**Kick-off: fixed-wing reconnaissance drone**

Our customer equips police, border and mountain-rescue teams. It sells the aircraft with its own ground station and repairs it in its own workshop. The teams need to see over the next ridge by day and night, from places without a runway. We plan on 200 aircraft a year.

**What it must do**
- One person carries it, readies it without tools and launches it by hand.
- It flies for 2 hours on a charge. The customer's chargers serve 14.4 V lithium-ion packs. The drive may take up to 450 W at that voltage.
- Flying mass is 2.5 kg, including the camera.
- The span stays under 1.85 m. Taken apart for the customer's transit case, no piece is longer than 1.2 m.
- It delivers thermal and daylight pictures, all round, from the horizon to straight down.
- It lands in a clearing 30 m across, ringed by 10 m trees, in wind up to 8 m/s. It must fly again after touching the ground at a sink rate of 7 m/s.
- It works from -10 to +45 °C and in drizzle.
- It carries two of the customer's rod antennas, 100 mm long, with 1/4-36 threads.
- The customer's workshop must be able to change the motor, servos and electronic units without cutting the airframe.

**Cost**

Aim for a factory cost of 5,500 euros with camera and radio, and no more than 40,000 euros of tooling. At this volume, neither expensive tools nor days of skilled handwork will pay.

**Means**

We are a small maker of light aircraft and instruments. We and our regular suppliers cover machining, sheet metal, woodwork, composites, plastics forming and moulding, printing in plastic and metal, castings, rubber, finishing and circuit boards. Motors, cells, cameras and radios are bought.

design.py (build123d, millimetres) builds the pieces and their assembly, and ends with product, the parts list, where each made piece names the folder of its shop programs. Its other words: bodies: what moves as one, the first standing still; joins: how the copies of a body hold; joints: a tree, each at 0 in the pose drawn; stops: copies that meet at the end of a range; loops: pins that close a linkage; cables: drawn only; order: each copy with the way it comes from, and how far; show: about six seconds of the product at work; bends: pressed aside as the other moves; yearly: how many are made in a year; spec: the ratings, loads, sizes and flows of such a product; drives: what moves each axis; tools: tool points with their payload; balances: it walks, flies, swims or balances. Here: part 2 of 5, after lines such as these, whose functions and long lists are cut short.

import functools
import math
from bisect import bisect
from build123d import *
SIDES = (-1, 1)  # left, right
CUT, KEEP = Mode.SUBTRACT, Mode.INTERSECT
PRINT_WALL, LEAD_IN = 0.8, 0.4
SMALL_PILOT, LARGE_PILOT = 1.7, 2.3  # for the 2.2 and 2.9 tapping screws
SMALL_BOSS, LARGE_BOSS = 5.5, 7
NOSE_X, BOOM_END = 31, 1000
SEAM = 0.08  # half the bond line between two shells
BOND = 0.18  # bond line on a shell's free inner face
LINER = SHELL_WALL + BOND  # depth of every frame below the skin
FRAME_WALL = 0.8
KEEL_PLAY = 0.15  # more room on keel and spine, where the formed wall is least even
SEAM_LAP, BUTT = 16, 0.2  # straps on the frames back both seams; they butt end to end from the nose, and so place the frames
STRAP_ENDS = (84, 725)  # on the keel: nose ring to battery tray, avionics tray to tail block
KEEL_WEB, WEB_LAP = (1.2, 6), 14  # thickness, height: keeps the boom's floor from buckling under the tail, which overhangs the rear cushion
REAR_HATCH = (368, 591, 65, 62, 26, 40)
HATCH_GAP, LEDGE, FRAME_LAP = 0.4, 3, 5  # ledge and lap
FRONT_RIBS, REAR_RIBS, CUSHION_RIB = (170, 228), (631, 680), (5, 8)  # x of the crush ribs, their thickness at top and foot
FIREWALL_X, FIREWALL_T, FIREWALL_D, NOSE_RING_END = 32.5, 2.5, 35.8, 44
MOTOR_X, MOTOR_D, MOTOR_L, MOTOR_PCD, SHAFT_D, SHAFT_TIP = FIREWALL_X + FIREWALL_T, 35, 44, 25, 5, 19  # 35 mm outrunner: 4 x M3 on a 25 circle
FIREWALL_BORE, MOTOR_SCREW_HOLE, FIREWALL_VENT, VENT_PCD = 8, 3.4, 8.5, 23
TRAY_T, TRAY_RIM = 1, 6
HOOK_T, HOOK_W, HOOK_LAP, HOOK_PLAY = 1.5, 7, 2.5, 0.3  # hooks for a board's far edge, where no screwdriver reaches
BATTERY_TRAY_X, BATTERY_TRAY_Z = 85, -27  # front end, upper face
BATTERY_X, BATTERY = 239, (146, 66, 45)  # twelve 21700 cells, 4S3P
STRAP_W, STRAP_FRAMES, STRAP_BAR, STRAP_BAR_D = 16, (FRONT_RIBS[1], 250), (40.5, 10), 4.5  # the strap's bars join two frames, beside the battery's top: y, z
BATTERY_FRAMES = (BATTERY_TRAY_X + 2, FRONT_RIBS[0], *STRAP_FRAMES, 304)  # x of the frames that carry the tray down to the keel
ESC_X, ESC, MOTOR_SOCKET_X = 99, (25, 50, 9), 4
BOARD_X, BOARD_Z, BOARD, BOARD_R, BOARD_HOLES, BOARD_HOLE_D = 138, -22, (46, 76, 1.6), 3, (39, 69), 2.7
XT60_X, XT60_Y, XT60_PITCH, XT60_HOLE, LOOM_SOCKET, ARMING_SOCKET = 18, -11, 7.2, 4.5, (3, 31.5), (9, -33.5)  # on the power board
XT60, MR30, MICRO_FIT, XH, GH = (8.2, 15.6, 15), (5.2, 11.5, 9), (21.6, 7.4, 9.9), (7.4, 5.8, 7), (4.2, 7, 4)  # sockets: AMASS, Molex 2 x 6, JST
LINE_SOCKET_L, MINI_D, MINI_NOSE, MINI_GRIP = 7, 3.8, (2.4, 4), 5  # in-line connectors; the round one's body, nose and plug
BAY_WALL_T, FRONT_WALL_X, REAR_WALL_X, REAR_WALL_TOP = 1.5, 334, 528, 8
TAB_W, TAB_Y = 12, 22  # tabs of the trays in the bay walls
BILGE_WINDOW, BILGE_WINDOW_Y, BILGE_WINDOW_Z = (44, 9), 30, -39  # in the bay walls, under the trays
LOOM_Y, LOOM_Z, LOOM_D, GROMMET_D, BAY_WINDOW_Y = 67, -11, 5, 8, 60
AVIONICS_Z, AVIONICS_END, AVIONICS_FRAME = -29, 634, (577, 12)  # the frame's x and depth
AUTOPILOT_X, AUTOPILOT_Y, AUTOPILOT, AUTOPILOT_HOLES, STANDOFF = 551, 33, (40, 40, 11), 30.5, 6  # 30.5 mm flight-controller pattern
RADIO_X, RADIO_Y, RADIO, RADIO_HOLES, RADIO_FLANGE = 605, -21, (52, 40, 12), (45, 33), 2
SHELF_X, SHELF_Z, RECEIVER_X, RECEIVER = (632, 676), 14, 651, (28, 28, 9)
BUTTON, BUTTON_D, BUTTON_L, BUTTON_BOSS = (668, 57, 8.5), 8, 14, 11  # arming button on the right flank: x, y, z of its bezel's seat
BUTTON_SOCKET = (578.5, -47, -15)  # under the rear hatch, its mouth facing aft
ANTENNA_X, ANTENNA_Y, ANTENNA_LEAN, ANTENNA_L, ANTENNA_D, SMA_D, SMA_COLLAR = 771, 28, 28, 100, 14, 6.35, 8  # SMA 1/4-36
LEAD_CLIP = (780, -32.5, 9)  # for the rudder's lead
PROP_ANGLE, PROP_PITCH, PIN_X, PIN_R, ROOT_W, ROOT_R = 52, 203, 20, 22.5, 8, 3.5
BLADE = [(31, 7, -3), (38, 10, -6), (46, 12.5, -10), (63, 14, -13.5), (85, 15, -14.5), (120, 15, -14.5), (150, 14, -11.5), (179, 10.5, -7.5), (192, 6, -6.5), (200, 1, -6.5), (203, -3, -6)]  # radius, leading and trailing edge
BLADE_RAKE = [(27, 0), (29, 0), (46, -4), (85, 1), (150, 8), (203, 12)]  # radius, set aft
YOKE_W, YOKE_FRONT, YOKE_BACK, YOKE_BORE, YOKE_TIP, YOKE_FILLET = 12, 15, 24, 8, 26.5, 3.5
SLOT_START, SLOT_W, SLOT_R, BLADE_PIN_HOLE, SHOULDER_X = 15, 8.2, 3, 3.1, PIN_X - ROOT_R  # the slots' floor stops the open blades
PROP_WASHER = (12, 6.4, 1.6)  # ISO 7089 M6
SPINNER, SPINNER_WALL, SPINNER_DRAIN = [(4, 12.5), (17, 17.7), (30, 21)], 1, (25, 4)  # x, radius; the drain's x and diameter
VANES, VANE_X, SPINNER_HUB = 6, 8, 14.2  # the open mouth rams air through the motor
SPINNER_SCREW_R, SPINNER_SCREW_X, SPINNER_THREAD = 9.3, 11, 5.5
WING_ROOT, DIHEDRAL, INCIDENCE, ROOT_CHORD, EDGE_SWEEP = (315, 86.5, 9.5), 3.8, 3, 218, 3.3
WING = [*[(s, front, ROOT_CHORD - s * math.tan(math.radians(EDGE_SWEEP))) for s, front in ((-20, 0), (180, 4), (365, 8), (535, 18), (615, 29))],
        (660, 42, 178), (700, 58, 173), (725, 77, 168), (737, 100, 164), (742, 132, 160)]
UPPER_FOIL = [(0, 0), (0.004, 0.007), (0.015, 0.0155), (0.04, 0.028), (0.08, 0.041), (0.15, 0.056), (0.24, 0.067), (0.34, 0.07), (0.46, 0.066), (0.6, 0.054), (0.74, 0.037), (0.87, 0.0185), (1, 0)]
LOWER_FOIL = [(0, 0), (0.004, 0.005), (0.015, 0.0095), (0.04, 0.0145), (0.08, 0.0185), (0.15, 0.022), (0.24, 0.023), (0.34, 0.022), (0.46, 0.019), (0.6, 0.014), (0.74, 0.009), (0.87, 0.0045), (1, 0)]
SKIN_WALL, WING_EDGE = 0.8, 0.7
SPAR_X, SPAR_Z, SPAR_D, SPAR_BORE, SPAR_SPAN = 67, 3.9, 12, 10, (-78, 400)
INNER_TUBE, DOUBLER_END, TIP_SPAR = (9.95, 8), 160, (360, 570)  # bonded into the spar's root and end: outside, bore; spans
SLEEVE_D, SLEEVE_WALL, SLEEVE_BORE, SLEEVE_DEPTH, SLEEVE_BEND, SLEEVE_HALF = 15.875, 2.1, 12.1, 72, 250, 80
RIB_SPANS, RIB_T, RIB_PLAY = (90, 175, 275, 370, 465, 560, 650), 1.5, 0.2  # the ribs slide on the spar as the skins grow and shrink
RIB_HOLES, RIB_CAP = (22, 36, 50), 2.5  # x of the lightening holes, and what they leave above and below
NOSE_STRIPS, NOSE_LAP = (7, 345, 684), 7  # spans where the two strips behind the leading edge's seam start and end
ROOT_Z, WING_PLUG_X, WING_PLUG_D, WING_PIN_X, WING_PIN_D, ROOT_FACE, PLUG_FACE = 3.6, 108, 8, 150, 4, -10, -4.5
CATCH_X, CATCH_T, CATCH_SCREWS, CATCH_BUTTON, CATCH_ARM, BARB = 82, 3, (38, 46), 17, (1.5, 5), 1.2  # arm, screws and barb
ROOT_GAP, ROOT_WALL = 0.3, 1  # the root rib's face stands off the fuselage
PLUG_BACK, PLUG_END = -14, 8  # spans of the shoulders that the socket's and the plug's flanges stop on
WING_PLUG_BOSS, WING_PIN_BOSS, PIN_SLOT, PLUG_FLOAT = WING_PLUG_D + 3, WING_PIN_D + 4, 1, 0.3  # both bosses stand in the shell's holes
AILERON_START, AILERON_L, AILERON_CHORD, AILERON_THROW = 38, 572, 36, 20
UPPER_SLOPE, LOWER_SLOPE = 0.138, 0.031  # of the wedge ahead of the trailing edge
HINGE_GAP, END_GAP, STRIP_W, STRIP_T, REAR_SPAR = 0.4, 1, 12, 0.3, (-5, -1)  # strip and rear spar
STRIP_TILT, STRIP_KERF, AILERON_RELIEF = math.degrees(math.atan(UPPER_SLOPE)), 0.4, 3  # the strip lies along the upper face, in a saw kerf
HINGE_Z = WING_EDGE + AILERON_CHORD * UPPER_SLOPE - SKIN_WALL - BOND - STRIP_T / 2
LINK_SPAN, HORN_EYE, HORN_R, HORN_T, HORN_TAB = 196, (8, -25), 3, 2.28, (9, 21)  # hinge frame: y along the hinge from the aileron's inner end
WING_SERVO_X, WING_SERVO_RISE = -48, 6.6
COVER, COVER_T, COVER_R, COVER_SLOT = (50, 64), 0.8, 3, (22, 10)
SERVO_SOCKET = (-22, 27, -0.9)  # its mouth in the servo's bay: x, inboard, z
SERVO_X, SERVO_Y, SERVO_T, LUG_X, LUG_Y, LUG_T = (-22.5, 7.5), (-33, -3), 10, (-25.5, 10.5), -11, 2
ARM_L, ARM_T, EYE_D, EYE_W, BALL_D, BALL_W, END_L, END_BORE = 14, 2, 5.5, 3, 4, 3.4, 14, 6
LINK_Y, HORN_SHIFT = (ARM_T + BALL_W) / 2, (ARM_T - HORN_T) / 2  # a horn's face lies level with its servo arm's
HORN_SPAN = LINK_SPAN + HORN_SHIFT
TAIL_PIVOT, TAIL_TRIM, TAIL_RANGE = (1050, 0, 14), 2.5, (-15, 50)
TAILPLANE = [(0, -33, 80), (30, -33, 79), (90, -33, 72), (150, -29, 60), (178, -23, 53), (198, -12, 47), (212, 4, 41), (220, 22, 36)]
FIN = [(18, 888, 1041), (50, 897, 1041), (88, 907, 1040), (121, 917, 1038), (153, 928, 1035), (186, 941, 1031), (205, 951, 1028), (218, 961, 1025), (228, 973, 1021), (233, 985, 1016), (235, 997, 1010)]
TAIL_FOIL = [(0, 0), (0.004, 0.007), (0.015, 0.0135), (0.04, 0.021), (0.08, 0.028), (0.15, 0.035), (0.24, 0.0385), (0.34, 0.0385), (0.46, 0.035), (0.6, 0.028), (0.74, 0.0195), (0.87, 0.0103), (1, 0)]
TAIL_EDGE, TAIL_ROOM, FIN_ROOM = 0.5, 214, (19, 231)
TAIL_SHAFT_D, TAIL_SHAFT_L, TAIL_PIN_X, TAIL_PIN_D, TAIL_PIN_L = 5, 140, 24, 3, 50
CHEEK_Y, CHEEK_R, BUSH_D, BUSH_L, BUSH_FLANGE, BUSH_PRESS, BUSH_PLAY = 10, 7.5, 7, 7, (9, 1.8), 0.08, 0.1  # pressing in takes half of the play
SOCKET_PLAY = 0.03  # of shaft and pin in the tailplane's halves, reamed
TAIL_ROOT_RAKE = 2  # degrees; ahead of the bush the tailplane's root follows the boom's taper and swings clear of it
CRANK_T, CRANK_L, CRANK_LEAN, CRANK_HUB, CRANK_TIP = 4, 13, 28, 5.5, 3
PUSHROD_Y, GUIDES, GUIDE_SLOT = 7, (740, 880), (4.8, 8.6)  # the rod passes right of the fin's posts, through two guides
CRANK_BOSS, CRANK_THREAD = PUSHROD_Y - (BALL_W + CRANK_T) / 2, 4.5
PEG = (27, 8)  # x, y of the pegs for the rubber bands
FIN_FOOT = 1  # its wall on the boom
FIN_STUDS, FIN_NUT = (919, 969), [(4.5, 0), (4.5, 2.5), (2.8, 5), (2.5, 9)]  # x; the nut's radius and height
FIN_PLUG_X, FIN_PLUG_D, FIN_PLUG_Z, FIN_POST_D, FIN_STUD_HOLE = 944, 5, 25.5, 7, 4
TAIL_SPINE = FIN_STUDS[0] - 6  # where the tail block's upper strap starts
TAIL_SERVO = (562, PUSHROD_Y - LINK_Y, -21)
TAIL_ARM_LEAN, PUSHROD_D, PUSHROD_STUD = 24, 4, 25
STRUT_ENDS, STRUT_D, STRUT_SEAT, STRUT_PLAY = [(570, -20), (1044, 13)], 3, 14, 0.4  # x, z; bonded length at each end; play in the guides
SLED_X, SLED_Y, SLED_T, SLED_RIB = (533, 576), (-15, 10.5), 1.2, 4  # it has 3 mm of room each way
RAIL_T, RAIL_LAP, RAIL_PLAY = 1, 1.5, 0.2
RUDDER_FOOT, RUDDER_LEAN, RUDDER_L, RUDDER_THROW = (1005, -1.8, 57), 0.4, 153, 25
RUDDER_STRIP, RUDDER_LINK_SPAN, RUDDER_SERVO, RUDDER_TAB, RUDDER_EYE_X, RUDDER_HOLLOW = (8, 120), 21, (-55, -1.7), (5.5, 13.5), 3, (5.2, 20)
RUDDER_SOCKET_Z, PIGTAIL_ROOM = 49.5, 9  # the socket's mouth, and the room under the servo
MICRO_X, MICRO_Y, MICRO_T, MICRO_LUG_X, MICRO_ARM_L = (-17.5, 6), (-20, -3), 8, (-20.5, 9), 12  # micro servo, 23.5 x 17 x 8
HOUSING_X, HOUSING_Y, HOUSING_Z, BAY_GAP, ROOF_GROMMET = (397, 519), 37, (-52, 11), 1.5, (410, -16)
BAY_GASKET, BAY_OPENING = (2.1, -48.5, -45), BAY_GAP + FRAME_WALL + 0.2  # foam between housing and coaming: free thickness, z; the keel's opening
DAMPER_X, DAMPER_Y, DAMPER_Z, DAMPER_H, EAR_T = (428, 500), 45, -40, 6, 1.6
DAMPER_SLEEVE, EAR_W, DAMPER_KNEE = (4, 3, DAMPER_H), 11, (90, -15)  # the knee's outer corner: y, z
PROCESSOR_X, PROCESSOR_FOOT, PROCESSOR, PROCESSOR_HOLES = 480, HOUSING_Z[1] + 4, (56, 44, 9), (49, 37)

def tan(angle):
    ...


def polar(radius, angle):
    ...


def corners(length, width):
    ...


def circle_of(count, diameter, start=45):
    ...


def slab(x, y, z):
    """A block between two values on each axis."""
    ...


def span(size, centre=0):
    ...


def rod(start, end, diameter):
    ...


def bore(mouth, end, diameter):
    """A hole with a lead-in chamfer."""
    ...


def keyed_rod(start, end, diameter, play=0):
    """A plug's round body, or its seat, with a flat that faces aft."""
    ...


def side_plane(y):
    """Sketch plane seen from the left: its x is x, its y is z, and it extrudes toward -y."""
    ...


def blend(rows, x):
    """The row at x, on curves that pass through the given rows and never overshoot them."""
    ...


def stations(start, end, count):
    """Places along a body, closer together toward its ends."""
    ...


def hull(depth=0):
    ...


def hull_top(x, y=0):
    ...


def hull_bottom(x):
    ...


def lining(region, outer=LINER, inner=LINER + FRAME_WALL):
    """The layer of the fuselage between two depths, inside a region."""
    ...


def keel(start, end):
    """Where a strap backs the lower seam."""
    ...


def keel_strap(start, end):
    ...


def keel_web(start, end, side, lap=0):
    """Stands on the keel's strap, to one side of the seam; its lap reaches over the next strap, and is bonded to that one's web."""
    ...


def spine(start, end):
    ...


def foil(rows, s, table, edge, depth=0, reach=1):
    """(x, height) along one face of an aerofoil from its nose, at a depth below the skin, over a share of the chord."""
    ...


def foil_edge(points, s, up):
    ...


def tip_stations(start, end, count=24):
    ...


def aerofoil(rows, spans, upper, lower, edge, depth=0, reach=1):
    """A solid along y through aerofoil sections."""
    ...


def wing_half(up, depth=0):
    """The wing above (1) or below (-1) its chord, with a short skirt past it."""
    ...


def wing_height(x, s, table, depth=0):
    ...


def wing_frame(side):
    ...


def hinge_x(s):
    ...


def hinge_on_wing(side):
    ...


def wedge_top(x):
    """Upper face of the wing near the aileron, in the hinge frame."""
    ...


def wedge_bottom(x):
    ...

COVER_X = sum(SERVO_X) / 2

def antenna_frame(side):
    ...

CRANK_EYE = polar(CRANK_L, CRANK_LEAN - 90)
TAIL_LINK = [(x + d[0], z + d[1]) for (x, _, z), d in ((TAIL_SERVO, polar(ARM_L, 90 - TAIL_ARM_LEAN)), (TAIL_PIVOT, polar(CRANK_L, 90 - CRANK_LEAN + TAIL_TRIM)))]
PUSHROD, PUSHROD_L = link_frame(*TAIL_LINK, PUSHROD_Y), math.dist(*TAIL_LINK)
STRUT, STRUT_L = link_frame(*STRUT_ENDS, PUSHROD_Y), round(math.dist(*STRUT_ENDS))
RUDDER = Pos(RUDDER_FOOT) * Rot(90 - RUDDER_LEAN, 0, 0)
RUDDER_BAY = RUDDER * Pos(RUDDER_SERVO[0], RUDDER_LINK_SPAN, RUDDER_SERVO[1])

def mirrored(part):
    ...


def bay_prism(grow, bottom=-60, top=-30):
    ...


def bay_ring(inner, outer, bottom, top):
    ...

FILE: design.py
def make_firewall():
    with BuildPart() as firewall:
        with BuildSketch():
            Circle(FIREWALL_D / 2)
            Circle(FIREWALL_BORE / 2, mode=CUT)
            with Locations(*circle_of(4, MOTOR_PCD)):
                Circle(MOTOR_SCREW_HOLE / 2, mode=CUT)
            with Locations(*circle_of(4, VENT_PCD, 0)):
                Circle(FIREWALL_VENT / 2, mode=CUT)
        extrude(amount=FIREWALL_T)
    return firewall.part


def tray_blank(x, top):
    """A floor from wall to wall, with a rim that is bonded to both shells."""
    return (hull(LINER) & slab(x, span(200), (top - TRAY_T, top + TRAY_RIM))) - (hull(LINER + FRAME_WALL) & slab((x[0] - 1, x[1] + 1), span(200), (top, top + TRAY_RIM + 1)))


def screw_posts(points, bottom, top, boss=SMALL_BOSS, pilot=SMALL_PILOT):
    """Adds bosses for tapping screws to the piece in hand."""
    add([rod((x, y, bottom), (x, y, top), boss) for x, y in points])
    add([rod((x, y, bottom - 1), (x, y, top + 1), pilot) for x, y in points], mode=CUT)


def hooks(edge, toward, places, floor, face):
    """Adds hooks that reach over a board's edge to the piece in hand."""
    near, far, lip = edge - toward * HOOK_PLAY, edge - toward * (HOOK_PLAY + HOOK_T), (face + HOOK_PLAY, face + HOOK_PLAY + HOOK_T)
    for y in places:
        add([slab((far, near), span(HOOK_W, y), (floor, lip[1])), slab((far, edge + toward * HOOK_LAP), span(HOOK_W, y), lip)])


def cross_frame(x, top, depth=30):
    """A web under a tray, from wall to wall."""
    return hull(LINER + FRAME_WALL / 3) & slab(span(TRAY_T, x), span(200), (top - depth, top))


def windows(points, size, z, radius=4):
    """Cuts rounded windows through a floor of the piece in hand."""
    add([Pos(x, y, z - 3) * Solid.extrude(rounded(*size, radius), (0, 0, 3.5)) for x, y in points], mode=CUT)


def rounded(length, width, radius):
    with BuildSketch(mode=Mode.PRIVATE) as outline:
        RectangleRounded(length, width, radius)
    return outline.face()


def around(x, points, y=0):
    return [(x + dx, y + dy) for dx, dy in points]


BOARD_SCREWS = corners(*BOARD_HOLES)[2:]  # the two under the hatch
BOARD_POSTS = around(BOARD_X, corners(*BOARD_HOLES))
AUTOPILOT_POSTS = around(AUTOPILOT_X, corners(AUTOPILOT_HOLES, AUTOPILOT_HOLES), AUTOPILOT_Y)
RADIO_POSTS = around(RADIO_X, corners(*RADIO_HOLES), RADIO_Y)
PROCESSOR_POSTS = around(PROCESSOR_X, corners(*PROCESSOR_HOLES))
TAIL_SERVO_POSTS = [(TAIL_SERVO[0] + x, TAIL_SERVO[1] + LUG_Y) for x in LUG_X]
DAMPERS = [(x, side * DAMPER_Y) for x in DAMPER_X for side in SIDES]
CAMERA_FRAME_X = (HOUSING_X[0] - 8, HOUSING_X[1] + 8)


def make_battery_tray():
    top, (length, width, _) = BATTERY_TRAY_Z, BATTERY
    with BuildPart() as tray:
        add(tray_blank((BATTERY_TRAY_X, FRONT_WALL_X), top))
        add([slab((FRONT_WALL_X - 1, FRONT_WALL_X + BAY_WALL_T), span(TAB_W, side * TAB_Y), (top - TRAY_T, top)) for side in SIDES])
        with BuildSketch(Plane.XY.offset(top)):  # cradle
            with Locations((BATTERY_X, 0)):
                RectangleRounded(length + 3, width + 3, 5)
                RectangleRounded(length + 0.6, width + 0.6, 3.8, mode=CUT)
                Rectangle(length - 24, width + 10, mode=CUT)
        extrude(amount=10)
        screw_posts(BOARD_POSTS, top - TRAY_T, BOARD_Z)
        hooks(BOARD_X - BOARD[0] / 2, 1, span(BOARD_HOLES[1]), top, BOARD_Z + BOARD[2])
        windows([(BATTERY_X + dx, 0) for dx in (-39, 39)], (52, 44), top)
        windows([(BOARD_X + 4, 0)], (40, 56), top)
        windows([(BATTERY_X + 52, y) for y in span(104)], (72, 26), top)
        windows([(BATTERY_X - 38, y) for y in span(90)], (48, 13), top)
        windows([(ESC_X, 0)], (15, 36), top)
        windows([(FRONT_WALL_X - 12, 0)], (12, 64), top)
        windows([(BATTERY_X, 0)], (STRAP_W, 44), top)
        windows([(BATTERY_X, y) for y in span(94)], (STRAP_W, 22), top)
        add([cross_frame(x, top) for x in BATTERY_FRAMES])
        y, z = STRAP_BAR
        for side in SIDES:  # two frames rise beside the battery and carry a bar for its strap, in reach from the hatch
            with BuildSketch(*[Plane.YZ.offset(x) for x in STRAP_FRAMES]):
                flank = width / 2 + 0.3
                Polygon(*[(side * a, b) for a, b in ((flank, top), (y + 2, top), (y + 2.5, z + 2.5), (y - 2.5, z + 2.5), (flank, z - 8))][::side], align=None)
            extrude(amount=TRAY_T / 2, both=True)
            add(rod((STRAP_FRAMES[0], side * y, z), (STRAP_FRAMES[1], side * y, z), STRAP_BAR_D))
        add(keel_strap(STRAP_ENDS[0], CAMERA_FRAME_X[0]))
    return tray.part


def bay_wall_outline(x):
    """The fuselage's section at a wall, as (y, z)."""
    cut = min((hull(LINER - 0.06) & slab((x, x + BAY_WALL_T), (0, 100), span(200))).faces().filter_by(Plane.YZ), key=lambda face: face.area)
    rim = cut.edges().sort_by(Axis.Y)[-1]
    right = [(p.Y, p.Z + KEEL_PLAY * p.Z / hull_bottom(x)) for p in (rim @ (k / 40) for k in range(41))]
    with BuildSketch(mode=Mode.PRIVATE) as outline:
        with BuildLine():
            Spline(*right)
            Spline(*[(-y, z) for y, z in right])
        make_face()
    return outline.face()


def grommet_notches():
    """Keyholes for the loom on the right and the motor's signal leads on the left; they open into a window, so the plugs needn't pass them."""
    with BuildSketch(mode=Mode.PRIVATE) as notches:
        with Locations(*[(side * LOOM_Y, LOOM_Z) for side in SIDES]):
            Circle(GROMMET_D / 2)
        with Locations(*[(side * (LOOM_Y - 6), LOOM_Z) for side in SIDES]):
            Rectangle(12, GROMMET_D - 2)
    return notches.sketch


def make_front_bay_wall():
    with BuildPart() as wall:
        with BuildSketch():
            add(bay_wall_outline(FRONT_WALL_X))
            with Locations(*[(side * TAB_Y, BATTERY_TRAY_Z - TRAY_T / 2) for side in SIDES]):
                Rectangle(TAB_W + 0.4, TRAY_T + 0.6, mode=CUT)
            for z, width in ((hull_bottom(FRONT_WALL_X), SEAM_LAP + 0.8), (hull_top(FRONT_WALL_X), 100)):  # it sits on the keel's strap and slides in under the spine's
                with Locations((0, z)):
                    Rectangle(width, 2 * (LINER + FRAME_WALL + 0.8), mode=CUT)
            with Locations((0, 8)):
                RectangleRounded(52, 56, 12, mode=CUT)
            with Locations(*[(side * (BAY_WINDOW_Y - 14), 3) for side in SIDES]):
                RectangleRounded(28, 48, 8, mode=CUT)
            with Locations(*[(side * (BAY_WINDOW_Y - 5), 13) for side in SIDES]):
                RectangleRounded(36, 28, 10, mode=CUT)
            with Locations(*[(side * BILGE_WINDOW_Y, BILGE_WINDOW_Z) for side in SIDES]):
                SlotOverall(*BILGE_WINDOW, mode=CUT)
            add(grommet_notches(), mode=CUT)
        extrude(amount=BAY_WALL_T)
    return wall.part


def make_rear_bay_wall():
    with BuildPart() as wall:
        with BuildSketch():
            add(bay_wall_outline(REAR_WALL_X))
            with Locations((0, REAR_WALL_TOP)):
                Rectangle(200, 60, align=(Align.CENTER, Align.MIN), mode=CUT)
            with Locations(*[(side * TAB_Y, AVIONICS_Z - TRAY_T / 2) for side in SIDES]):
                Rectangle(TAB_W + 0.4, TRAY_T + 0.6, mode=CUT)
            with Locations((0, -11)):
                RectangleRounded(2 * BAY_WINDOW_Y, 24, 10, mode=CUT)
            with Locations(*[(side * BILGE_WINDOW_Y, BILGE_WINDOW_Z) for side in SIDES]):
                SlotOverall(*BILGE_WINDOW, mode=CUT)
            add(grommet_notches(), mode=CUT)
        extrude(amount=BAY_WALL_T)
    return wall.part


def make_avionics_tray():
    top, front = AVIONICS_Z, REAR_WALL_X + BAY_WALL_T
    with BuildPart() as tray:
        add(tray_blank((front, AVIONICS_END), top))
        add([slab((REAR_WALL_X, front + 1), span(TAB_W, side * TAB_Y), (top - TRAY_T, top)) for side in SIDES])
        screw_posts(AUTOPILOT_POSTS, top - TRAY_T, top + STANDOFF, LARGE_BOSS, LARGE_PILOT)
        screw_posts(RADIO_POSTS, top - TRAY_T, top + STANDOFF)
        hooks(RADIO_X + RADIO[0] / 2, -1, span(RADIO_HOLES[1], RADIO_Y), top, top + STANDOFF + RADIO_FLANGE)
        windows([(AUTOPILOT_X, AUTOPILOT_Y)], (36, 20), top)
        windows([(AUTOPILOT_X, AUTOPILOT_Y + 21)], (20, 12), top)
        windows([(AUTOPILOT_X + 2, -42)], (36, 40), top)
        windows([(RADIO_X, RADIO_Y)], (36, 56), top)
        windows([(RADIO_X - 2, AUTOPILOT_Y)], (40, 40), top)
        frame, depth = AVIONICS_FRAME
        add([cross_frame(frame, top, depth), *[cross_frame(x, top) for x in REAR_RIBS]])
        add([keel_strap(front, STRAP_ENDS[1]), cross_frame(frame, top) & keel(front, AVIONICS_END), keel_web(REAR_RIBS[0], STRAP_ENDS[1], -1, WEB_LAP)])
        windows([(sum(SLED_X) / 2, sum(SLED_Y) / 2)], (32, 16), top)
        for edge, out in zip(SLED_Y, SIDES):  # the sled's rails
            wall, lip = edge + out * (RAIL_PLAY + RAIL_T), top + SLED_T + RAIL_PLAY
            add([slab((front, frame + 2), (edge + out * RAIL_PLAY, wall), (top, lip)), slab((front, frame + 2), (edge - out * RAIL_LAP, wall), (lip, lip + RAIL_T))])
        x, y, z = BUTTON_SOCKET
        add([slab(span(2, frame), span(MINI_D + 1, y), (top, z)), rod((frame - 3, y, z), (frame + 1, y, z), MINI_D + 2)])
        add(rod((frame - 3, y, z), BUTTON_SOCKET, MINI_D + 0.2), mode=CUT)
    return tray.part


def make_servo_sled():
    """Carries the tail servo. The strut is laid into its saddle from the right and bonded, with servo and tailplane at neutral."""
    floor, lugs, (left, right) = AVIONICS_Z + SLED_T, TAIL_SERVO[2] - LUG_T / 2, (SLED_Y[0] + RAIL_LAP + 0.3, SLED_Y[1] - RAIL_LAP - 0.3)
    (front, post_y), (rear, _) = TAIL_SERVO_POSTS
    saddle, back = STRUT_ENDS[0][0], PUSHROD_Y - STRUT_D / 2 - 1.5
    with BuildPart() as sled:
        add(slab(SLED_X, SLED_Y, (AVIONICS_Z, floor)))
        windows([((front + rear) / 2, sum(SLED_Y) / 2 - 1)], (26, 14), floor)
        add([slab(span(1.2, front), (left, right), (floor, floor + SLED_RIB)), slab(span(1.2, rear), (left, post_y), (floor, floor + SLED_RIB)),
             slab(span(4, rear), (post_y, right), (floor, lugs)), slab((front, rear), (right - 1.2, right), (floor, floor + SLED_RIB))])
        with BuildSketch(side_plane(right)):
            top, nose = STRUT_ENDS[0][1] + STRUT_D / 2 + 2, saddle + STRUT_SEAT
            Polygon((saddle, floor), (SLED_X[1], floor), (nose, top - STRUT_D - 2.5), (nose, top), (saddle, top), align=None)
        extrude(amount=right - back)
        with Locations(STRUT):
            add([rod((-1, 0, 0), (STRUT_SEAT + 1, 0, 0), STRUT_D + 0.1), slab((-1, STRUT_SEAT + 1), (0, STRUT_D), span(STRUT_D + 0.1))], mode=CUT)
        screw_posts(TAIL_SERVO_POSTS, AVIONICS_Z, lugs)
    return sled.part


def make_receiver_shelf():
    """The arming button's boss stands through the right shell."""
    x, y, z = BUTTON
    with BuildPart() as shelf:
        add(tray_blank(SHELF_X, SHELF_Z))
        add(rod((x, y - 9, z), BUTTON, BUTTON_BOSS))
        add(bore(BUTTON, (x, y - BUTTON_L - 1, z), BUTTON_D + 0.2), mode=CUT)
        with BuildSketch(Plane.XY.offset(SHELF_Z)):  # kerb that points the compass ahead
            with Locations((RECEIVER_X, 0)):
                Rectangle(RECEIVER[0] + 2.4, RECEIVER[1] + 2.4)
                Rectangle(RECEIVER[0] + 0.4, RECEIVER[1] + 0.4, mode=CUT)
        extrude(amount=1.5)
        windows([(RECEIVER_X + 3, y) for y in span(64)], (32, 22), SHELF_Z)
        windows([(RECEIVER_X, 0)], (16, 16), SHELF_Z)
    return shelf.part


def make_antenna_frame():
    with BuildPart() as frame:
        add(lining(slab(span(20, ANTENNA_X), span(100), (LEAD_CLIP[2], 50)) + spine(REAR_HATCH[1] + FRAME_LAP + BUTT, TAIL_SPINE)))
        for side in SIDES:
            add(hull(LINER + FRAME_WALL / 3) & antenna_frame(side) * rod((0, 0, -9), (0, 0, 2), SMA_COLLAR + 3))
            with Locations(antenna_frame(side)):
                add([rod((0, 0, -12), (0, 0, 0), SMA_D + 0.15), rod((0, 0, -4), (0, 0, 3), SMA_COLLAR + 0.2)], mode=CUT)
        x, y, z = LEAD_CLIP
        add(hull(LINER) & rod((x - 1, y, z), (x + 1, y, z), 7))
        add([rod((x - 1, y, z), (x + 1, y, z), 3.6), slab(span(2, x), span(1, y), (z - 4, z))], mode=CUT)
    return frame.part


@functools.cache
def make_right_root_frame():
    """Takes the joiner sleeve, the locating pin, the catch and the servo socket of one wing. The spar places the wing, and the pin's slot only its incidence."""
    wing = wing_frame(1)
    with BuildPart() as frame:
        pad = slab((SPAR_X - 22, CATCH_X + 10), (-20, 5), (-10, 17)) + slab((CATCH_X, WING_PIN_X + 14), (-20, 5), span(WING_PLUG_BOSS + 5, ROOT_Z))
        add(lining(wing * pad, LINER, LINER + 1.2))
        add([hull(LINER + FRAME_WALL / 3) & wing * boss for boss in (rod((SPAR_X, -26, SPAR_Z), (SPAR_X, 2, SPAR_Z), SLEEVE_D + 3), slab(span(CATCH_T + 5, CATCH_X), (ROOT_FACE, 2), (-1, 9)))])
        add([hull() & wing * rod((x, PLUG_BACK, ROOT_Z), (x, 2, ROOT_Z), d) for x, d in ((WING_PIN_X, WING_PIN_BOSS), (WING_PLUG_X, WING_PLUG_BOSS))])
        with BuildSketch(Plane(wing * side_plane(5).location)):
            with Locations((WING_PIN_X, ROOT_Z)):
                SlotCenterToCenter(PIN_SLOT, WING_PIN_D + 0.2)
        extrude(amount=25, mode=CUT)
        with Locations(wing):
            add([bore((SPAR_X, -26, SPAR_Z), (SPAR_X, 5, SPAR_Z), SLEEVE_D + 0.15), slab(span(CATCH_T + 1, CATCH_X), (-20, 5), (CATCH_ARM[0] - 0.05, CATCH_ARM[1] + BARB + 0.4)),
                 keyed_rod((WING_PLUG_X, -15, ROOT_Z), (WING_PLUG_X, 5, ROOT_Z), WING_PLUG_D, 0.2),
                 rod((WING_PLUG_X, PLUG_FACE, ROOT_Z), (WING_PLUG_X, 5, ROOT_Z), WING_PLUG_D + 3 * PLUG_FLOAT)], mode=CUT)
    return frame.part


def make_left_root_frame():
    return mirrored(make_right_root_frame())


def sleeve_apex():
    """Where the two spars' axes meet."""
    root = (wing_frame(1) * Pos(SPAR_X, 0, SPAR_Z)).position
    return Vector(root.X, 0, root.Z - root.Y * tan(DIHEDRAL))


def make_joiner_sleeve():
    with BuildPart() as sleeve:
        with BuildLine(Plane.YZ) as path:
            y, z = polar(SLEEVE_HALF, DIHEDRAL)
            FilletPolyline((-y, z), (0, 0), (y, z), radius=SLEEVE_BEND)
        with BuildSketch(Plane(path.line @ 0, z_dir=path.line % 0)):
            Circle(SLEEVE_D / 2)
            Circle(SLEEVE_D / 2 - SLEEVE_WALL, mode=CUT)
        sweep(path=path.line)
        inner_y, inner_z = polar(SLEEVE_HALF - SLEEVE_DEPTH, DIHEDRAL)
        add([rod((0, side * inner_y, inner_z), (0, side * y, z), SLEEVE_BORE) for side in SIDES], mode=CUT)  # sockets for the spars
    return sleeve.part


def make_camera_frame():
    """Bonded round the opening in the floor, in which its coaming stands; carries the camera housing's dampers."""
    with BuildPart() as frame:
        add(lining(slab(CAMERA_FRAME_X, span(2 * DAMPER_Y + 10), (-60, -30)) - bay_prism(BAY_GAP + FRAME_WALL / 2), LINER + KEEL_PLAY, LINER + KEEL_PLAY + FRAME_WALL))
        add(hull() & bay_ring(BAY_GAP, BAY_GAP + FRAME_WALL, -60, BAY_GASKET[2]))
        add([hull(LINER) & rod((x, y, -60), (x, y, DAMPER_Z), LARGE_BOSS) for x, y in DAMPERS])
        for x, y in DAMPERS:  # a knee from each post round the chine, on a bonded foot
            side, (reach, top) = math.copysign(1, y), DAMPER_KNEE
            add(lining(slab(span(LARGE_BOSS - 1, x), (y, side * reach), (-60, top - 5))))
            with BuildSketch(Plane.YZ.offset(x), mode=Mode.PRIVATE) as knee:
                Polygon(*[(side * a, b) for a, b in ((DAMPER_Y, -60), (reach, -60), (reach, top), (DAMPER_Y + EAR_W, DAMPER_Z - 0.5), (DAMPER_Y, DAMPER_Z - 0.5))][::int(side)], align=None)
            add(hull(LINER + FRAME_WALL / 3) & extrude(knee.sketch, amount=FRAME_WALL / 2, both=True, mode=Mode.PRIVATE))
        add([rod((x, y, -60), (x, y, DAMPER_Z), LARGE_PILOT) for x, y in DAMPERS], mode=CUT)
    return frame.part


def make_power_board():
    with BuildPart() as board:
        with BuildSketch():
            RectangleRounded(*BOARD[:2], BOARD_R)
            with Locations(*BOARD_SCREWS):
                Circle(BOARD_HOLE_D / 2, mode=CUT)
            with Locations(*around(0, corners(2 * XT60_X, XT60_PITCH), XT60_Y)):
                Circle(XT60_HOLE / 2, mode=CUT)
        extrude(amount=BOARD[2])
    return board.part


# ---------------------------------------------------------------- propeller
def yoke_outline():
    """Seen along the blade pins: (x, radius)."""
    with BuildSketch(mode=Mode.PRIVATE) as outline:
        with Locations((YOKE_FRONT, 0)):
            Rectangle(YOKE_BACK - YOKE_FRONT, 2 * YOKE_TIP, align=(Align.MIN, Align.CENTER))
        fillet(outline.vertices().group_by(Axis.X)[-1], YOKE_FILLET)
    return outline.face()


def make_propeller_yoke():
    with BuildPart() as yoke:
        with BuildSketch(side_plane(YOKE_W / 2)):
            add(yoke_outline())
            with Locations(*[(PIN_X, z) for z in span(2 * PIN_R)]):
                Circle(BLADE_PIN_HOLE / 2, mode=CUT)
        extrude(amount=YOKE_W)
        with BuildSketch(Plane.YZ.offset(SHOULDER_X)):
            with Locations(*[(0, side * (SLOT_START + 10)) for side in SIDES]):
                RectangleRounded(SLOT_W, 20, SLOT_R)
        extrude(amount=15, mode=CUT)
        add(bore((YOKE_BACK, 0, 0), (0, 0, 0), YOKE_BORE), mode=CUT)
        add([rod((YOKE_FRONT, 0, z), (end, 0, z), d) for z in span(2 * SPINNER_SCREW_R) for end, d in ((YOKE_FRONT + SPINNER_THREAD, 2), (YOKE_BACK, 1.6))], mode=CUT)
    return yoke.part


def make_spinner():
    """Open in front. Six vanes carry it on a hub round the propeller's washer; two of them are screwed to the yoke."""
    front, back = SPINNER[0][0], SPINNER[-1][0]
    with BuildPart() as spinner:
        with BuildSketch():
            with BuildLine():
                ThreePointArc(*SPINNER)
                Polyline(SPINNER[-1], (back, 0), (front, 0), SPINNER[0])
            make_face()
        cone = revolve(axis=Axis.X)
        with BuildSketch():
            with BuildLine():
                inside = [(x, r - SPINNER_WALL) for x, r in SPINNER]
                ThreePointArc(*inside)
                Polyline(inside[-1], (back, 0), (front, 0), inside[0])
            make_face()
        revolve(axis=Axis.X, mode=CUT)
        with BuildSketch(Plane.YZ.offset(VANE_X)):
            Circle(SPINNER_HUB / 2)
            with PolarLocations(0, VANES, 90):
                Rectangle(SPINNER[-1][1], SPINNER_WALL, align=(Align.MIN, Align.CENTER))
        add(extrude(amount=YOKE_FRONT - VANE_X, mode=Mode.PRIVATE) & cone)
        for z in span(2 * SPINNER_SCREW_R):
            add(rod((SPINNER_SCREW_X, 0, z), (YOKE_FRONT, 0, z), 4.8))
            add([rod((front, 0, z), (SPINNER_SCREW_X, 0, z), 4.2), rod((front, 0, z), (back, 0, z), 2.3)], mode=CUT)
        add([bore((YOKE_FRONT, 0, 0), (front, 0, 0), PROP_WASHER[0] + 0.3), slab((YOKE_FRONT, back + 1), span(YOKE_W + 0.6), span(60)),
             rod((SPINNER_DRAIN[0], 0, 0), (SPINNER_DRAIN[0], 30, 0), SPINNER_DRAIN[1])], mode=CUT)
    return spinner.part

def make_blade():
    """About its pin: z outward, y toward the leading edge."""
    def section(r, lead, trail, twist, thick):
        chord, centre = (lead - trail) / math.cos(twist), (lead + trail) / 2
        ring = [(thick / 2 * math.sin(t) * (1 + 0.35 * math.cos(t)), chord / 2 * math.cos(t)) for t in (k * math.pi / 8 for k in range(16))]
        rake = blend(BLADE_RAKE, r)[1]
        return Wire([Edge.make_spline([Vector(rake + a * math.cos(twist) - b * math.sin(twist), centre + a * math.sin(twist) + b * math.cos(twist), r - PIN_R) for a, b in ring],
                                      periodic=True, parameters=list(range(17)))])

    neck = YOKE_TIP + 1.5
    rows = [(neck - 1, 3.6, -3.6), *BLADE]
    radii = stations(rows[0][0], rows[-1][0], 18)
    with BuildPart() as blade:
        with BuildSketch(side_plane(ROOT_W / 2)):
            Circle(ROOT_R)
            Rectangle(2 * ROOT_R, neck - PIN_R + 0.5, align=(Align.CENTER, Align.MIN))
            Circle(1.55, mode=CUT)
        extrude(amount=ROOT_W)
        add(Solid.make_loft([section(*blend(rows, r), math.atan(PROP_PITCH / (2 * math.pi * r)) * min((r - neck + 1) / 26, 1), 1 + 5 * (rows[0][0] / r) ** 1.2) for r in radii]))
    return blade.part


# ---------------------------------------------------------------- wing
def aileron_bay():
    """The cut-out for the aileron in both skins, in the wing's plan."""
    bay = rounded(80, AILERON_L + 2 * END_GAP, 1.6)
    return bay.moved(Pos(0, 0, -HINGE_Z) * hinge_on_wing(1) * Pos(40 - HINGE_GAP, AILERON_L / 2, 0))


def servo_window():
    window = rounded(COVER[0] + 0.6, COVER[1] + 0.6, COVER_R + 0.3)
    return window.moved(Pos(0, 0, -HINGE_Z) * hinge_on_wing(1) * Pos(WING_SERVO_X + COVER_X + WING_SERVO_RISE * LOWER_SLOPE, LINK_SPAN + LUG_Y, 0))


def catch_window():
    return rounded(CATCH_T + 2, 10, 2).moved(Pos(CATCH_X, CATCH_BUTTON, 0))


@functools.cache
def wing_skin(up):
    with BuildPart() as skin:
        add(wing_half(up) & slab((-5, 250), (0, 800), (up * SEAM, up * 30)))
        add(wing_half(up, SKIN_WALL), mode=CUT)
        with BuildSketch():
            add([aileron_bay()] if up > 0 else [aileron_bay(), servo_window(), catch_window()])
        extrude(amount=20, both=True, mode=CUT)
    return skin.part


def make_right_upper_skin():
    return wing_skin(1)


def make_right_lower_skin():
    return wing_skin(-1)


def make_left_upper_skin():
    return mirrored(wing_skin(1))


def make_left_lower_skin():
    return mirrored(wing_skin(-1))


@functools.cache
def make_right_root_rib():
    """Closes the wing and follows the fuselage's side; carries spar, pin, plug and catch."""
    inset, block = SKIN_WALL + BOND, (CATCH_X + CATCH_T / 2, CATCH_X + CATCH_T / 2 + 7)
    with BuildPart() as rib:
        add(aerofoil(WING, (-12, -0.1), UPPER_FOIL, LOWER_FOIL, WING_EDGE))
        add(aerofoil(WING, (-0.3, 6), UPPER_FOIL, LOWER_FOIL, WING_EDGE, inset, 0.88))
        add(aerofoil(WING, (-11, 7), UPPER_FOIL, LOWER_FOIL, WING_EDGE, inset + FRAME_WALL, 0.8) - wing_frame(1).inverse() * hull(-ROOT_GAP - ROOT_WALL), mode=CUT)
        add([rod((x, -6, z), (x, end, z), d) for x, z, end, d in ((SPAR_X, SPAR_Z, 12, SPAR_D + 2.4), (WING_PIN_X, ROOT_Z, 12, WING_PIN_D + 3), (WING_PLUG_X, ROOT_Z, PLUG_END, WING_PLUG_D + 2.4))])
        add([slab((block[0] + 1, block[0] + 2.5), (-6, CATCH_SCREWS[0]), (-2, 11)), slab(block, (CATCH_SCREWS[0] - 4, CATCH_SCREWS[1] + 4), span(8, ROOT_Z))])
        add(wing_frame(1).inverse() * hull(-ROOT_GAP), mode=CUT)
        add([bore((SPAR_X, 12, SPAR_Z), (SPAR_X, -15, SPAR_Z), SPAR_D + 0.15), rod((WING_PIN_X, -15, ROOT_Z), (WING_PIN_X, 10, ROOT_Z), WING_PIN_D + 0.1),
             keyed_rod((WING_PLUG_X, -15, ROOT_Z), (WING_PLUG_X, 15, ROOT_Z), WING_PLUG_D, 0.2), slab(span(CATCH_T + 1, CATCH_X), (-15, 2), (CATCH_ARM[0] - 0.5, CATCH_ARM[1] + BARB + 0.4))], mode=CUT)
        add([rod((block[0] - 1, s, ROOT_Z), (block[1] + 1, s, ROOT_Z), SMALL_PILOT) for s in CATCH_SCREWS], mode=CUT)
    return rib.part


def make_left_root_rib():
    return mirrored(make_right_root_rib())


def wing_rib(s):
    """Drawn flat: x along the chord, y up."""
    end = hinge_x(s + RIB_T) + REAR_SPAR[0] - 0.1
    top, bottom = (foil(WING, s + RIB_T, table, WING_EDGE, SKIN_WALL + BOND) for table in (UPPER_FOIL, LOWER_FOIL))
    with BuildPart() as rib:
        with BuildSketch():
            with BuildLine():
                Spline(*top[2:])
                Spline(*[(x, -z) for x, z in bottom[2:]])
                Line(top[2], (bottom[2][0], -bottom[2][1]))
                Line(top[-1], (bottom[-1][0], -bottom[-1][1]))
            make_face()
            with Locations((top[0][0] + NOSE_LAP, 0)):
                Rectangle(end - top[0][0] - NOSE_LAP, 40, align=(Align.MIN, Align.CENTER), mode=KEEP)
            if s < TIP_SPAR[1]:
                with Locations((SPAR_X, SPAR_Z)):
                    Circle(((SPAR_D if s < SPAR_SPAN[1] else SPAR_BORE) + RIB_PLAY) / 2, mode=CUT)
            with Locations((WING_PLUG_X - 5, ROOT_Z)):  # cable way
                SlotOverall(40, 5.5, mode=CUT)
            for x in (x for x in RIB_HOLES if x > top[0][0] + 2 * NOSE_LAP):
                high, low = blend(top, x)[1], -blend(bottom, x)[1]
                with Locations((x, (high + low) / 2)):
                    Circle(math.floor(high - low - 2 * RIB_CAP) / 2, mode=CUT)
        extrude(amount=RIB_T)
    return rib.part


def make_rib_a():
    return wing_rib(RIB_SPANS[0])


def make_rib_b():
    return wing_rib(RIB_SPANS[1])


def make_rib_c():
    return wing_rib(RIB_SPANS[2])


def make_rib_d():
    return wing_rib(RIB_SPANS[3])


def make_rib_e():
    return wing_rib(RIB_SPANS[4])


def make_rib_f():
    return wing_rib(RIB_SPANS[5])


def make_rib_g():
    return wing_rib(RIB_SPANS[6])


@functools.cache
def nose_strip(start, end):
    """A channel inside the leading edge, on which both skins are lapped."""
    sections = []
    for s in tip_stations(start, end - BUTT, 10):
        top, bottom, inner = (foil_edge(foil(WING, s, table, WING_EDGE, SKIN_WALL + BOND + wall), s, up) for table, up, wall in ((UPPER_FOIL, 1, 0), (LOWER_FOIL, -1, 0), (UPPER_FOIL, 1, PRINT_WALL)))
        top, bottom, inner = (face.trim(first / face.length, last / face.length) for face, first, last in ((top, 0, NOSE_LAP), (bottom, 0, NOSE_LAP), (inner, 0.6, NOSE_LAP - 1.5)))
        toe = Wire.make_polygon([inner @ 0, bottom @ 1 + (0, 0, PRINT_WALL), bottom @ 1], close=False)
        sections.append(Wire([top, Edge.make_line(top @ 1, inner @ 1), inner, *toe.edges(), bottom]))
    with BuildPart() as strip:
        add(Solid.make_loft(sections))
    return strip.part


def make_right_inner_nose_strip():
    return nose_strip(*NOSE_STRIPS[:2])


def make_right_outer_nose_strip():
    return nose_strip(*NOSE_STRIPS[1:])


def make_left_inner_nose_strip():
    return mirrored(make_right_inner_nose_strip())


def make_left_outer_nose_strip():
    return mirrored(make_right_outer_nose_strip())


def rear_spar_section():
    """(x, z) in the hinge frame: between the lower skin and the hinge strip."""
    front, back = REAR_SPAR
    inset = SKIN_WALL + BOND
    return [(front, wedge_bottom(front) + inset), (back, wedge_bottom(back) + inset), *[(x, wedge_top(x) - inset - STRIP_T - 0.02) for x in (back, front)]]


def make_rear_spar():
    with BuildPart() as spar:
        with BuildSketch(side_plane(0)):
            Polygon(*rear_spar_section(), align=None)
        extrude(amount=AILERON_L / 2, both=True)
    return spar.part


def make_hinge_strip():
    with BuildPart() as strip:
        with BuildSketch():
            Rectangle(STRIP_W, AILERON_L)
        extrude(amount=STRIP_T)
    return strip.part


def aileron_section():
    """(x, z) in the strip's frame. Its nose is relieved below the hinge."""
    wedge = [(HINGE_GAP, wedge_top(HINGE_GAP)), (HINGE_GAP, -1), (AILERON_RELIEF, wedge_bottom(AILERON_RELIEF)),
             (AILERON_CHORD, wedge_bottom(AILERON_CHORD)), (AILERON_CHORD, wedge_top(AILERON_CHORD))]
    return [tuple(Vector(point).rotate(Axis.Z, STRIP_TILT))[:2] for point in wedge]


def horn_slot():
    return rounded(HORN_TAB[1] - HORN_TAB[0] + 3.4, HORN_T + 0.2, 1.1).moved(Pos(sum(HORN_TAB) / 2 + 0.6, HORN_SPAN, 0))


@functools.cache
def make_right_aileron():
    """The hinge strip is bonded in a kerf, the horn in a slot from below."""
    with BuildPart() as aileron:
        with BuildSketch(side_plane(AILERON_L)):
            Polygon(*aileron_section(), align=None)
            Rectangle(STRIP_W + 0.6, STRIP_KERF, mode=CUT)
        extrude(amount=AILERON_L)
        with BuildSketch():
            add(horn_slot())
        extrude(amount=-10, mode=CUT)
    return aileron.part


def make_left_aileron():
    return mirrored(make_right_aileron())


def control_horn(tab, tops, foot, eye):
    """Drawn flat: x and y are the hinge frame's x and z. The eye is tapped M2."""
    front, back = tab
    with BuildPart() as horn:
        with BuildSketch():
            Polygon((front, tops[0]), (front, foot), (eye[0] - HORN_R, eye[1]), (eye[0] + HORN_R, eye[1]), (back, foot), (back, tops[1]), align=None)
            with Locations(eye):
                Circle(HORN_R)
                Circle(1, mode=CUT)
        extrude(amount=HORN_T)
    return horn.part


def make_aileron_horn():
    return control_horn(HORN_TAB, [-x * UPPER_SLOPE - 0.1 for x in HORN_TAB], wedge_bottom(HORN_TAB[0]) - 0.5, HORN_EYE)


def make_servo_frame():
    """A ledge for the cover, two bridges that the servo's lugs are screwed to, and at each end a seat for its socket, so that it suits both wings."""
    floor = SKIN_WALL + BOND - WING_SERVO_RISE
    inner, roof = COVER[0] - 5, 5.1
    with BuildPart() as frame:
        with BuildSketch(Plane.XY.offset(floor)):
            with Locations((COVER_X, 0)):
                RectangleRounded(COVER[0] + 7, COVER[1] + 7, 5)
                RectangleRounded(inner, COVER[1] - 5, 2, mode=CUT)
        extrude(amount=1.2)
        for lug, out in zip(LUG_X, SIDES):
            edge = COVER_X + out * inner / 2
            add([slab((edge, edge + out * 1.5), span(14), (floor, roof)), slab((lug - out * 2.7, edge), span(7), (LUG_T / 2, roof))])
            add(rod((lug, 0, 0), (lug, 0, 8), SMALL_PILOT), mode=CUT)
        x, y, z = SERVO_SOCKET
        for end in SIDES:
            wall = span(PRINT_WALL, end * (y + GH[0] / 2 + 0.05 + PRINT_WALL / 2))
            add([slab((COVER_X - inner / 2, x), (end * (y - GH[0] / 2), end * COVER[1] / 2), (floor, floor + 1.2)), slab((x - LINE_SOCKET_L, x), wall, (floor, z + 2))])
    return frame.part


def make_servo_cover():
    with BuildPart() as cover:
        with BuildSketch():
            with Locations((COVER_X, 0)):
                RectangleRounded(*COVER, COVER_R)
            with Locations((0, -LUG_Y)):
                RectangleRounded(*COVER_SLOT, 1, mode=CUT)
        extrude(amount=COVER_T)
    return cover.part


def make_wing_catch():
    """Drawn flat: x along the span, y up. Its button lies flush in the lower skin; pressing it lifts the barb."""
    (low, high), hook = CATCH_ARM, ROOT_FACE - 0.3
    root, tail = CATCH_SCREWS[0] - 4, CATCH_SCREWS[1] + 4
    skin = -wing_height(CATCH_X, CATCH_BUTTON, LOWER_FOIL)
    with BuildPart() as catch:
        with BuildSketch() as side:
            Polygon((hook - 5, high), (hook - 5, low + 0.8), (hook - 1, low - BARB), (hook, low - BARB), (hook, low), (CATCH_BUTTON - 4, low), (CATCH_BUTTON - 4, skin),
                    (CATCH_BUTTON + 4, skin), (CATCH_BUTTON + 4, low), (root, low), (root, ROOT_Z - 4), (tail, ROOT_Z - 4), (tail, ROOT_Z + 4), (root, ROOT_Z + 4), (root, high), align=None)
            fillet([v for v in side.vertices() if v.X > 0], 0.8)
            with Locations(*[(s, ROOT_Z) for s in CATCH_SCREWS]):
                Circle(1.2, mode=CUT)
        extrude(amount=CATCH_T)
    return catch.part


# ---------------------------------------------------------------- tail
def fin_nut_seat(x):
    return hull_bottom(x - FIN_POST_D) - 0.3


def pushrod_guide(x):
    """A web on the keel strap; its slot lets the rod rise and fall with the arms, and the strut slides in its eye."""
    z, (width, high) = blend(TAIL_LINK, x)[1], GUIDE_SLOT
    with BuildPart() as guide:
        with BuildSketch(Plane.YZ.offset(x)):
            Polygon((-3, hull_bottom(x)), (SEAM_LAP / 2 - 1, hull_bottom(x)), (PUSHROD_Y + width / 2, z), (PUSHROD_Y - width / 2, z), align=None)
            with Locations((PUSHROD_Y, z - 0.2)):
                RectangleRounded(width + 3, high + 3, 3)
                RectangleRounded(width, high, 1.5, mode=CUT)
            with Locations((PUSHROD_Y, blend(STRUT_ENDS, x)[1])):
                Circle(STRUT_D / 2 + 1.8)
                Circle((STRUT_D + STRUT_PLAY) / 2, mode=CUT)
        extrude(amount=0.8, both=True)
        add(hull(LINER + FRAME_WALL / 3), mode=KEEP)
    return guide.part


def make_tail_block():
    """The boom's end: two cheeks for the tailplane's bushes, the strut's socket, the posts for the fin's studs, and the boom's straps with the keel's web and the guides."""
    x, _, z = TAIL_PIVOT
    with BuildPart() as block:
        add(hull() & slab((BOOM_END + 0.1, x), span(40), (-10, 40)))
        add(rod((x, -CHEEK_Y, z), (x, CHEEK_Y, z), 2 * CHEEK_R))
        add(hull(LINER) & solid_of([slab((BOOM_END - 12, BOOM_END + 1), span(40), (-10, 40)), keel(STRAP_ENDS[1], BOOM_END), spine(TAIL_SPINE, BOOM_END),
                                    slab((TAIL_SPINE, BOOM_END), (1, 20), (16, 40))]))  # a doubler beside the pushrod's notch
        add(hull(LINER + FRAME_WALL) & slab((STRAP_ENDS[1] - 1, x - 14), span(40), (-50, 40)), mode=CUT)
        add([keel_web(STRAP_ENDS[1], FIN_STUDS[0], 1), *[pushrod_guide(guide) for guide in GUIDES]])
        add(hull(LINER) & STRUT * rod((STRUT_L - STRUT_SEAT, 0, 0), (STRUT_L, 0, 0), STRUT_D + 3))
        add(STRUT * bore((STRUT_L - STRUT_SEAT, 0, 0), (STRUT_L, 0, 0), STRUT_D + 0.1), mode=CUT)
        add(hull(LINER + 0.4) & slab((FIN_STUDS[0], BOOM_END - 8), span(1.4), (-20, 7)))
        for stud in FIN_STUDS:
            add([hull(LINER + FRAME_WALL / 3) & rod((stud, 0, -20), (stud, 0, 30), FIN_POST_D + 1), rod((stud, 0, fin_nut_seat(stud)), (stud, 0, 8), FIN_POST_D)])
            add(rod((stud, 0, -20), (stud, 0, 30), 3.3), mode=CUT)
        add(hull(LINER + FRAME_WALL / 3) & disc(FIN_POST_D + 1, FIN_PLUG_Z - 6, 30, FIN_PLUG_X))  # the fin's socket goes in from below, so its lead needn't pass the seat
        add(keyed_rod((FIN_PLUG_X, 0, FIN_PLUG_Z - 6), (FIN_PLUG_X, 0, 30), FIN_PLUG_D, 0.2), mode=CUT)
        add([rod((x, side * CHEEK_Y, z), (x, side * 20, z), 2 * CHEEK_R - 2) for side in SIDES], mode=CUT)
        add([*[bore((x, side * CHEEK_Y, z), (x, 0, z), BUSH_D) for side in SIDES], slab((x - 11, x + 10), span(CRANK_T + 0.4), (z - 6.2, 40)), slab((x - 2, x + 10), span(CRANK_T + 0.4), (0, 40))], mode=CUT)
        add(PUSHROD * slab((FIN_STUDS[0] - TAIL_LINK[0][0], PUSHROD_L + 10), span(PUSHROD_D + 1.6), (-4.5, 10)), mode=CUT)
        add(slab((x - 14, x + 10), (1.2, 12), (z + 7, 40)), mode=CUT)
    return block.part


def make_tail_bush():
    flange, thick = BUSH_FLANGE
    with BuildPart() as bush:
        with BuildSketch(Plane.XZ):
            bore, outer = (TAIL_SHAFT_D + BUSH_PLAY) / 2, (BUSH_D + BUSH_PRESS) / 2
            Polygon((bore, -BUSH_L), (outer - 0.3, -BUSH_L), (outer, 0.3 - BUSH_L), (outer, 0), (flange / 2, 0), (flange / 2, thick), (bore, thick), align=None)
        revolve(axis=Axis.Z)
    return bush.part


def crank_outline():
    """x aft, y down, about the pivot."""
    with BuildSketch(mode=Mode.PRIVATE) as outline:
        Circle(CRANK_HUB)
        for tip in (CRANK_EYE, (TAIL_PIN_X, 0)):
            SlotCenterPoint((tip[0] / 2, tip[1] / 2), tip, 2 * CRANK_TIP)
        fillet([v for v in outline.vertices() if math.hypot(v.X, v.Y) < CRANK_HUB + 1.5], 1.7)
    return outline.face()


def make_tail_crank():
    """z points to the right; a boss sets the eye out to the pushrod."""
    top = CRANK_T + CRANK_BOSS
    with BuildPart() as crank:
        with BuildSketch():
            add(crank_outline())
        extrude(amount=CRANK_T)
        add(disc(2 * CRANK_TIP, CRANK_T, top, *CRANK_EYE))
        add([disc(2, top - CRANK_THREAD, top, *CRANK_EYE), disc(1.6, 0, top, *CRANK_EYE)], mode=CUT)
        add([bore((x, 0, CRANK_T), (x, 0, 0), diameter + SOCKET_PLAY) for x, diameter in ((0, TAIL_SHAFT_D), (TAIL_PIN_X, TAIL_PIN_D))], mode=CUT)
    return crank.part


TAIL_SOCKETS = [(0, CHEEK_Y + BUSH_FLANGE[1] + 0.3, TAIL_SHAFT_L / 2 + 2, TAIL_SHAFT_D + SOCKET_PLAY),
                (TAIL_PIN_X, CRANK_T / 2 + 0.05, TAIL_PIN_L / 2 + 2, TAIL_PIN_D + SOCKET_PLAY)]  # x, mouth, floor, diameter


@functools.cache
def make_right_tailplane():
    mouths = [mouth for _, mouth, _, _ in TAIL_SOCKETS]

    def notches(grow):
        return [slab((-50, CHEEK_R + 1.5 + grow), (-1, mouths[0] + grow), span(20)), slab((0, TAIL_PIN_X + CRANK_TIP + 1 + grow), (-1, mouths[1] + grow), span(20)),
                Pos(-BUSH_FLANGE[0] / 2, mouths[0] + grow) * Rot(0, 0, -TAIL_ROOT_RAKE) * slab((-50, 0), (-5, 0), span(20))]

    room = aerofoil(TAILPLANE, tip_stations(1.2, TAIL_ROOM, 12), TAIL_FOIL, TAIL_FOIL, TAIL_EDGE, PRINT_WALL, 0.92)
    room = room.cut(*notches(1), *[slab(span(d + 1.8, x), (0, floor + 1), span(20)) for x, _, floor, d in TAIL_SOCKETS])
    with BuildPart() as half:
        add(aerofoil(TAILPLANE, tip_stations(0.2, TAILPLANE[-1][0], 18), TAIL_FOIL, TAIL_FOIL, TAIL_EDGE))
        add(room, mode=CUT)
        add(notches(0), mode=CUT)
        add([bore((x, mouth, 0), (x, floor, 0), d) for x, mouth, floor, d in TAIL_SOCKETS], mode=CUT)
        add([rod((x, -1, 0), (x, 16, 0), 4.2) for x in (-14, 34)], mode=CUT)  # powder ways
        for up in SIDES:
            add([rod((*PEG, up * 3.5), (*PEG, up * 6.4), 3), rod((*PEG, up * 6.3), (*PEG, up * 7.2), 4.5)])
    return half.part


def make_left_tailplane():
    return mirrored(make_right_tailplane())


@functools.cache
def fin_body():
    return Rot(90, 0, 0) * aerofoil(FIN, tip_stations(FIN[0][0], FIN[-1][0], 18), TAIL_FOIL, TAIL_FOIL, TAIL_EDGE)


@functools.cache
def fin_room():
    return Rot(90, 0, 0) * aerofoil(FIN, tip_stations(*FIN_ROOM, 12), TAIL_FOIL, TAIL_FOIL, TAIL_EDGE, PRINT_WALL, 0.9)


def fin_window(grow, depth=0):
    """Round the rudder servo and its plug, from the right face to a depth past the fin's middle."""
    (front, rear), (low, high) = (MICRO_LUG_X[0] - 3.5, MICRO_LUG_X[1] + 3.5), (MICRO_Y[0] - PIGTAIL_ROOM, 4)
    return RUDDER_BAY * Pos((front + rear) / 2, (low + high) / 2, depth) * Solid.extrude(rounded(rear - front + 2 * grow, high - low + 2 * grow, 1 + grow), (0, 0, -20))


def rudder_hinge_room():
    """The gap, wider on the right, and the channel that the hinge strip is bonded in."""
    width, length = RUDDER_STRIP
    return [RUDDER * slab(span(2 * HINGE_GAP), (-END_GAP, RUDDER_L + END_GAP), span(12)), RUDDER * slab(span(3), (-END_GAP, RUDDER_L + END_GAP), (-8, -1)),
            RUDDER * slab(span(width + 0.4), (4, length + 6), (-1.6, STRIP_T / 2 + 0.02))]


def make_fin():
    webs = [*[slab(span(6, x), span(20), (20, 48)) for x in FIN_STUDS], slab(span(PRINT_WALL, FIN_STUDS[1]), span(20), (20, 190)), slab(span(8, FIN_PLUG_X), span(20), (20, 34)),
            RUDDER * slab((-RUDDER_STRIP[0] / 2 - 1, 60), (-END_GAP - 1, RUDDER_L + END_GAP + 1), span(20)), fin_window(2.2, 10),
            disc(MINI_D + 2, 30, RUDDER_SOCKET_Z, FIN_PLUG_X)]
    with BuildPart() as fin:
        add(fin_body())
        add(hull(-0.05), mode=CUT)
        add(fin_room().cut(*webs, hull(-0.05 - FIN_FOOT)), mode=CUT)
        add([RUDDER * slab((0, 60), (-END_GAP, RUDDER_L + END_GAP), span(20)), *rudder_hinge_room()], mode=CUT)
        add(fin_window(1.5) - fin_room(), mode=CUT)  # the cover's recess
        add(fin_window(0, MICRO_T / 2 + 0.1).cut(*[RUDDER_BAY * slab((x - side * 2.7, x + side * 5), span(7, LUG_Y), (LUG_T / 2, 8)) for x, side in zip(MICRO_LUG_X, SIDES)]), mode=CUT)
        add([RUDDER_BAY * rod((x, LUG_Y, -LUG_T / 2), (x, LUG_Y, LUG_T), 2) for x in MICRO_LUG_X])  # pegs for the servo's lugs
        add([rod((x, 0, 15), (x, 0, 46), 3.15) for x in FIN_STUDS], mode=CUT)
        add([keyed_rod((FIN_PLUG_X, 0, 15), (FIN_PLUG_X, 0, FIN_PLUG_Z + 8), FIN_PLUG_D, 0.2),
             rod((FIN_PLUG_X, 0, 15), (FIN_PLUG_X, 0, FIN_PLUG_Z + 0.5), FIN_PLUG_D + 3 * PLUG_FLOAT), disc(MINI_D + 0.2, 15, RUDDER_SOCKET_Z, FIN_PLUG_X)], mode=CUT)
        add([rod((x, 0, 15), (x, 0, 30), 4.5) for x in (905, 930, 985)], mode=CUT)  # powder ways
    return fin.part


def make_fin_cover():
    with BuildPart() as cover:
        add(fin_body() & fin_window(1.2))
        add([fin_room(), RUDDER_BAY * slab(span(15), span(ARM_T + 1.2), (-10, 0))], mode=CUT)
    return cover.part


def make_rudder():
    with BuildPart() as rudder:
        add(fin_body() & RUDDER * slab((0, 60), (0, RUDDER_L), span(20)))
        add(rudder_hinge_room(), mode=CUT)
        for spans in ((-1, RUDDER_LINK_SPAN - 4), (RUDDER_LINK_SPAN + 4, RUDDER_L + 1)):  # hollow below and above the horn, and open at its ends for the powder
            add(fin_room() & RUDDER * slab(RUDDER_HOLLOW, spans, span(20)), mode=CUT)
        add(RUDDER * slab((RUDDER_TAB[0] - 0.1, RUDDER_TAB[1] + 0.1), span(HORN_T + 0.2, RUDDER_LINK_SPAN + HORN_SHIFT), (-8, -0.5)), mode=CUT)
    return rudder.part
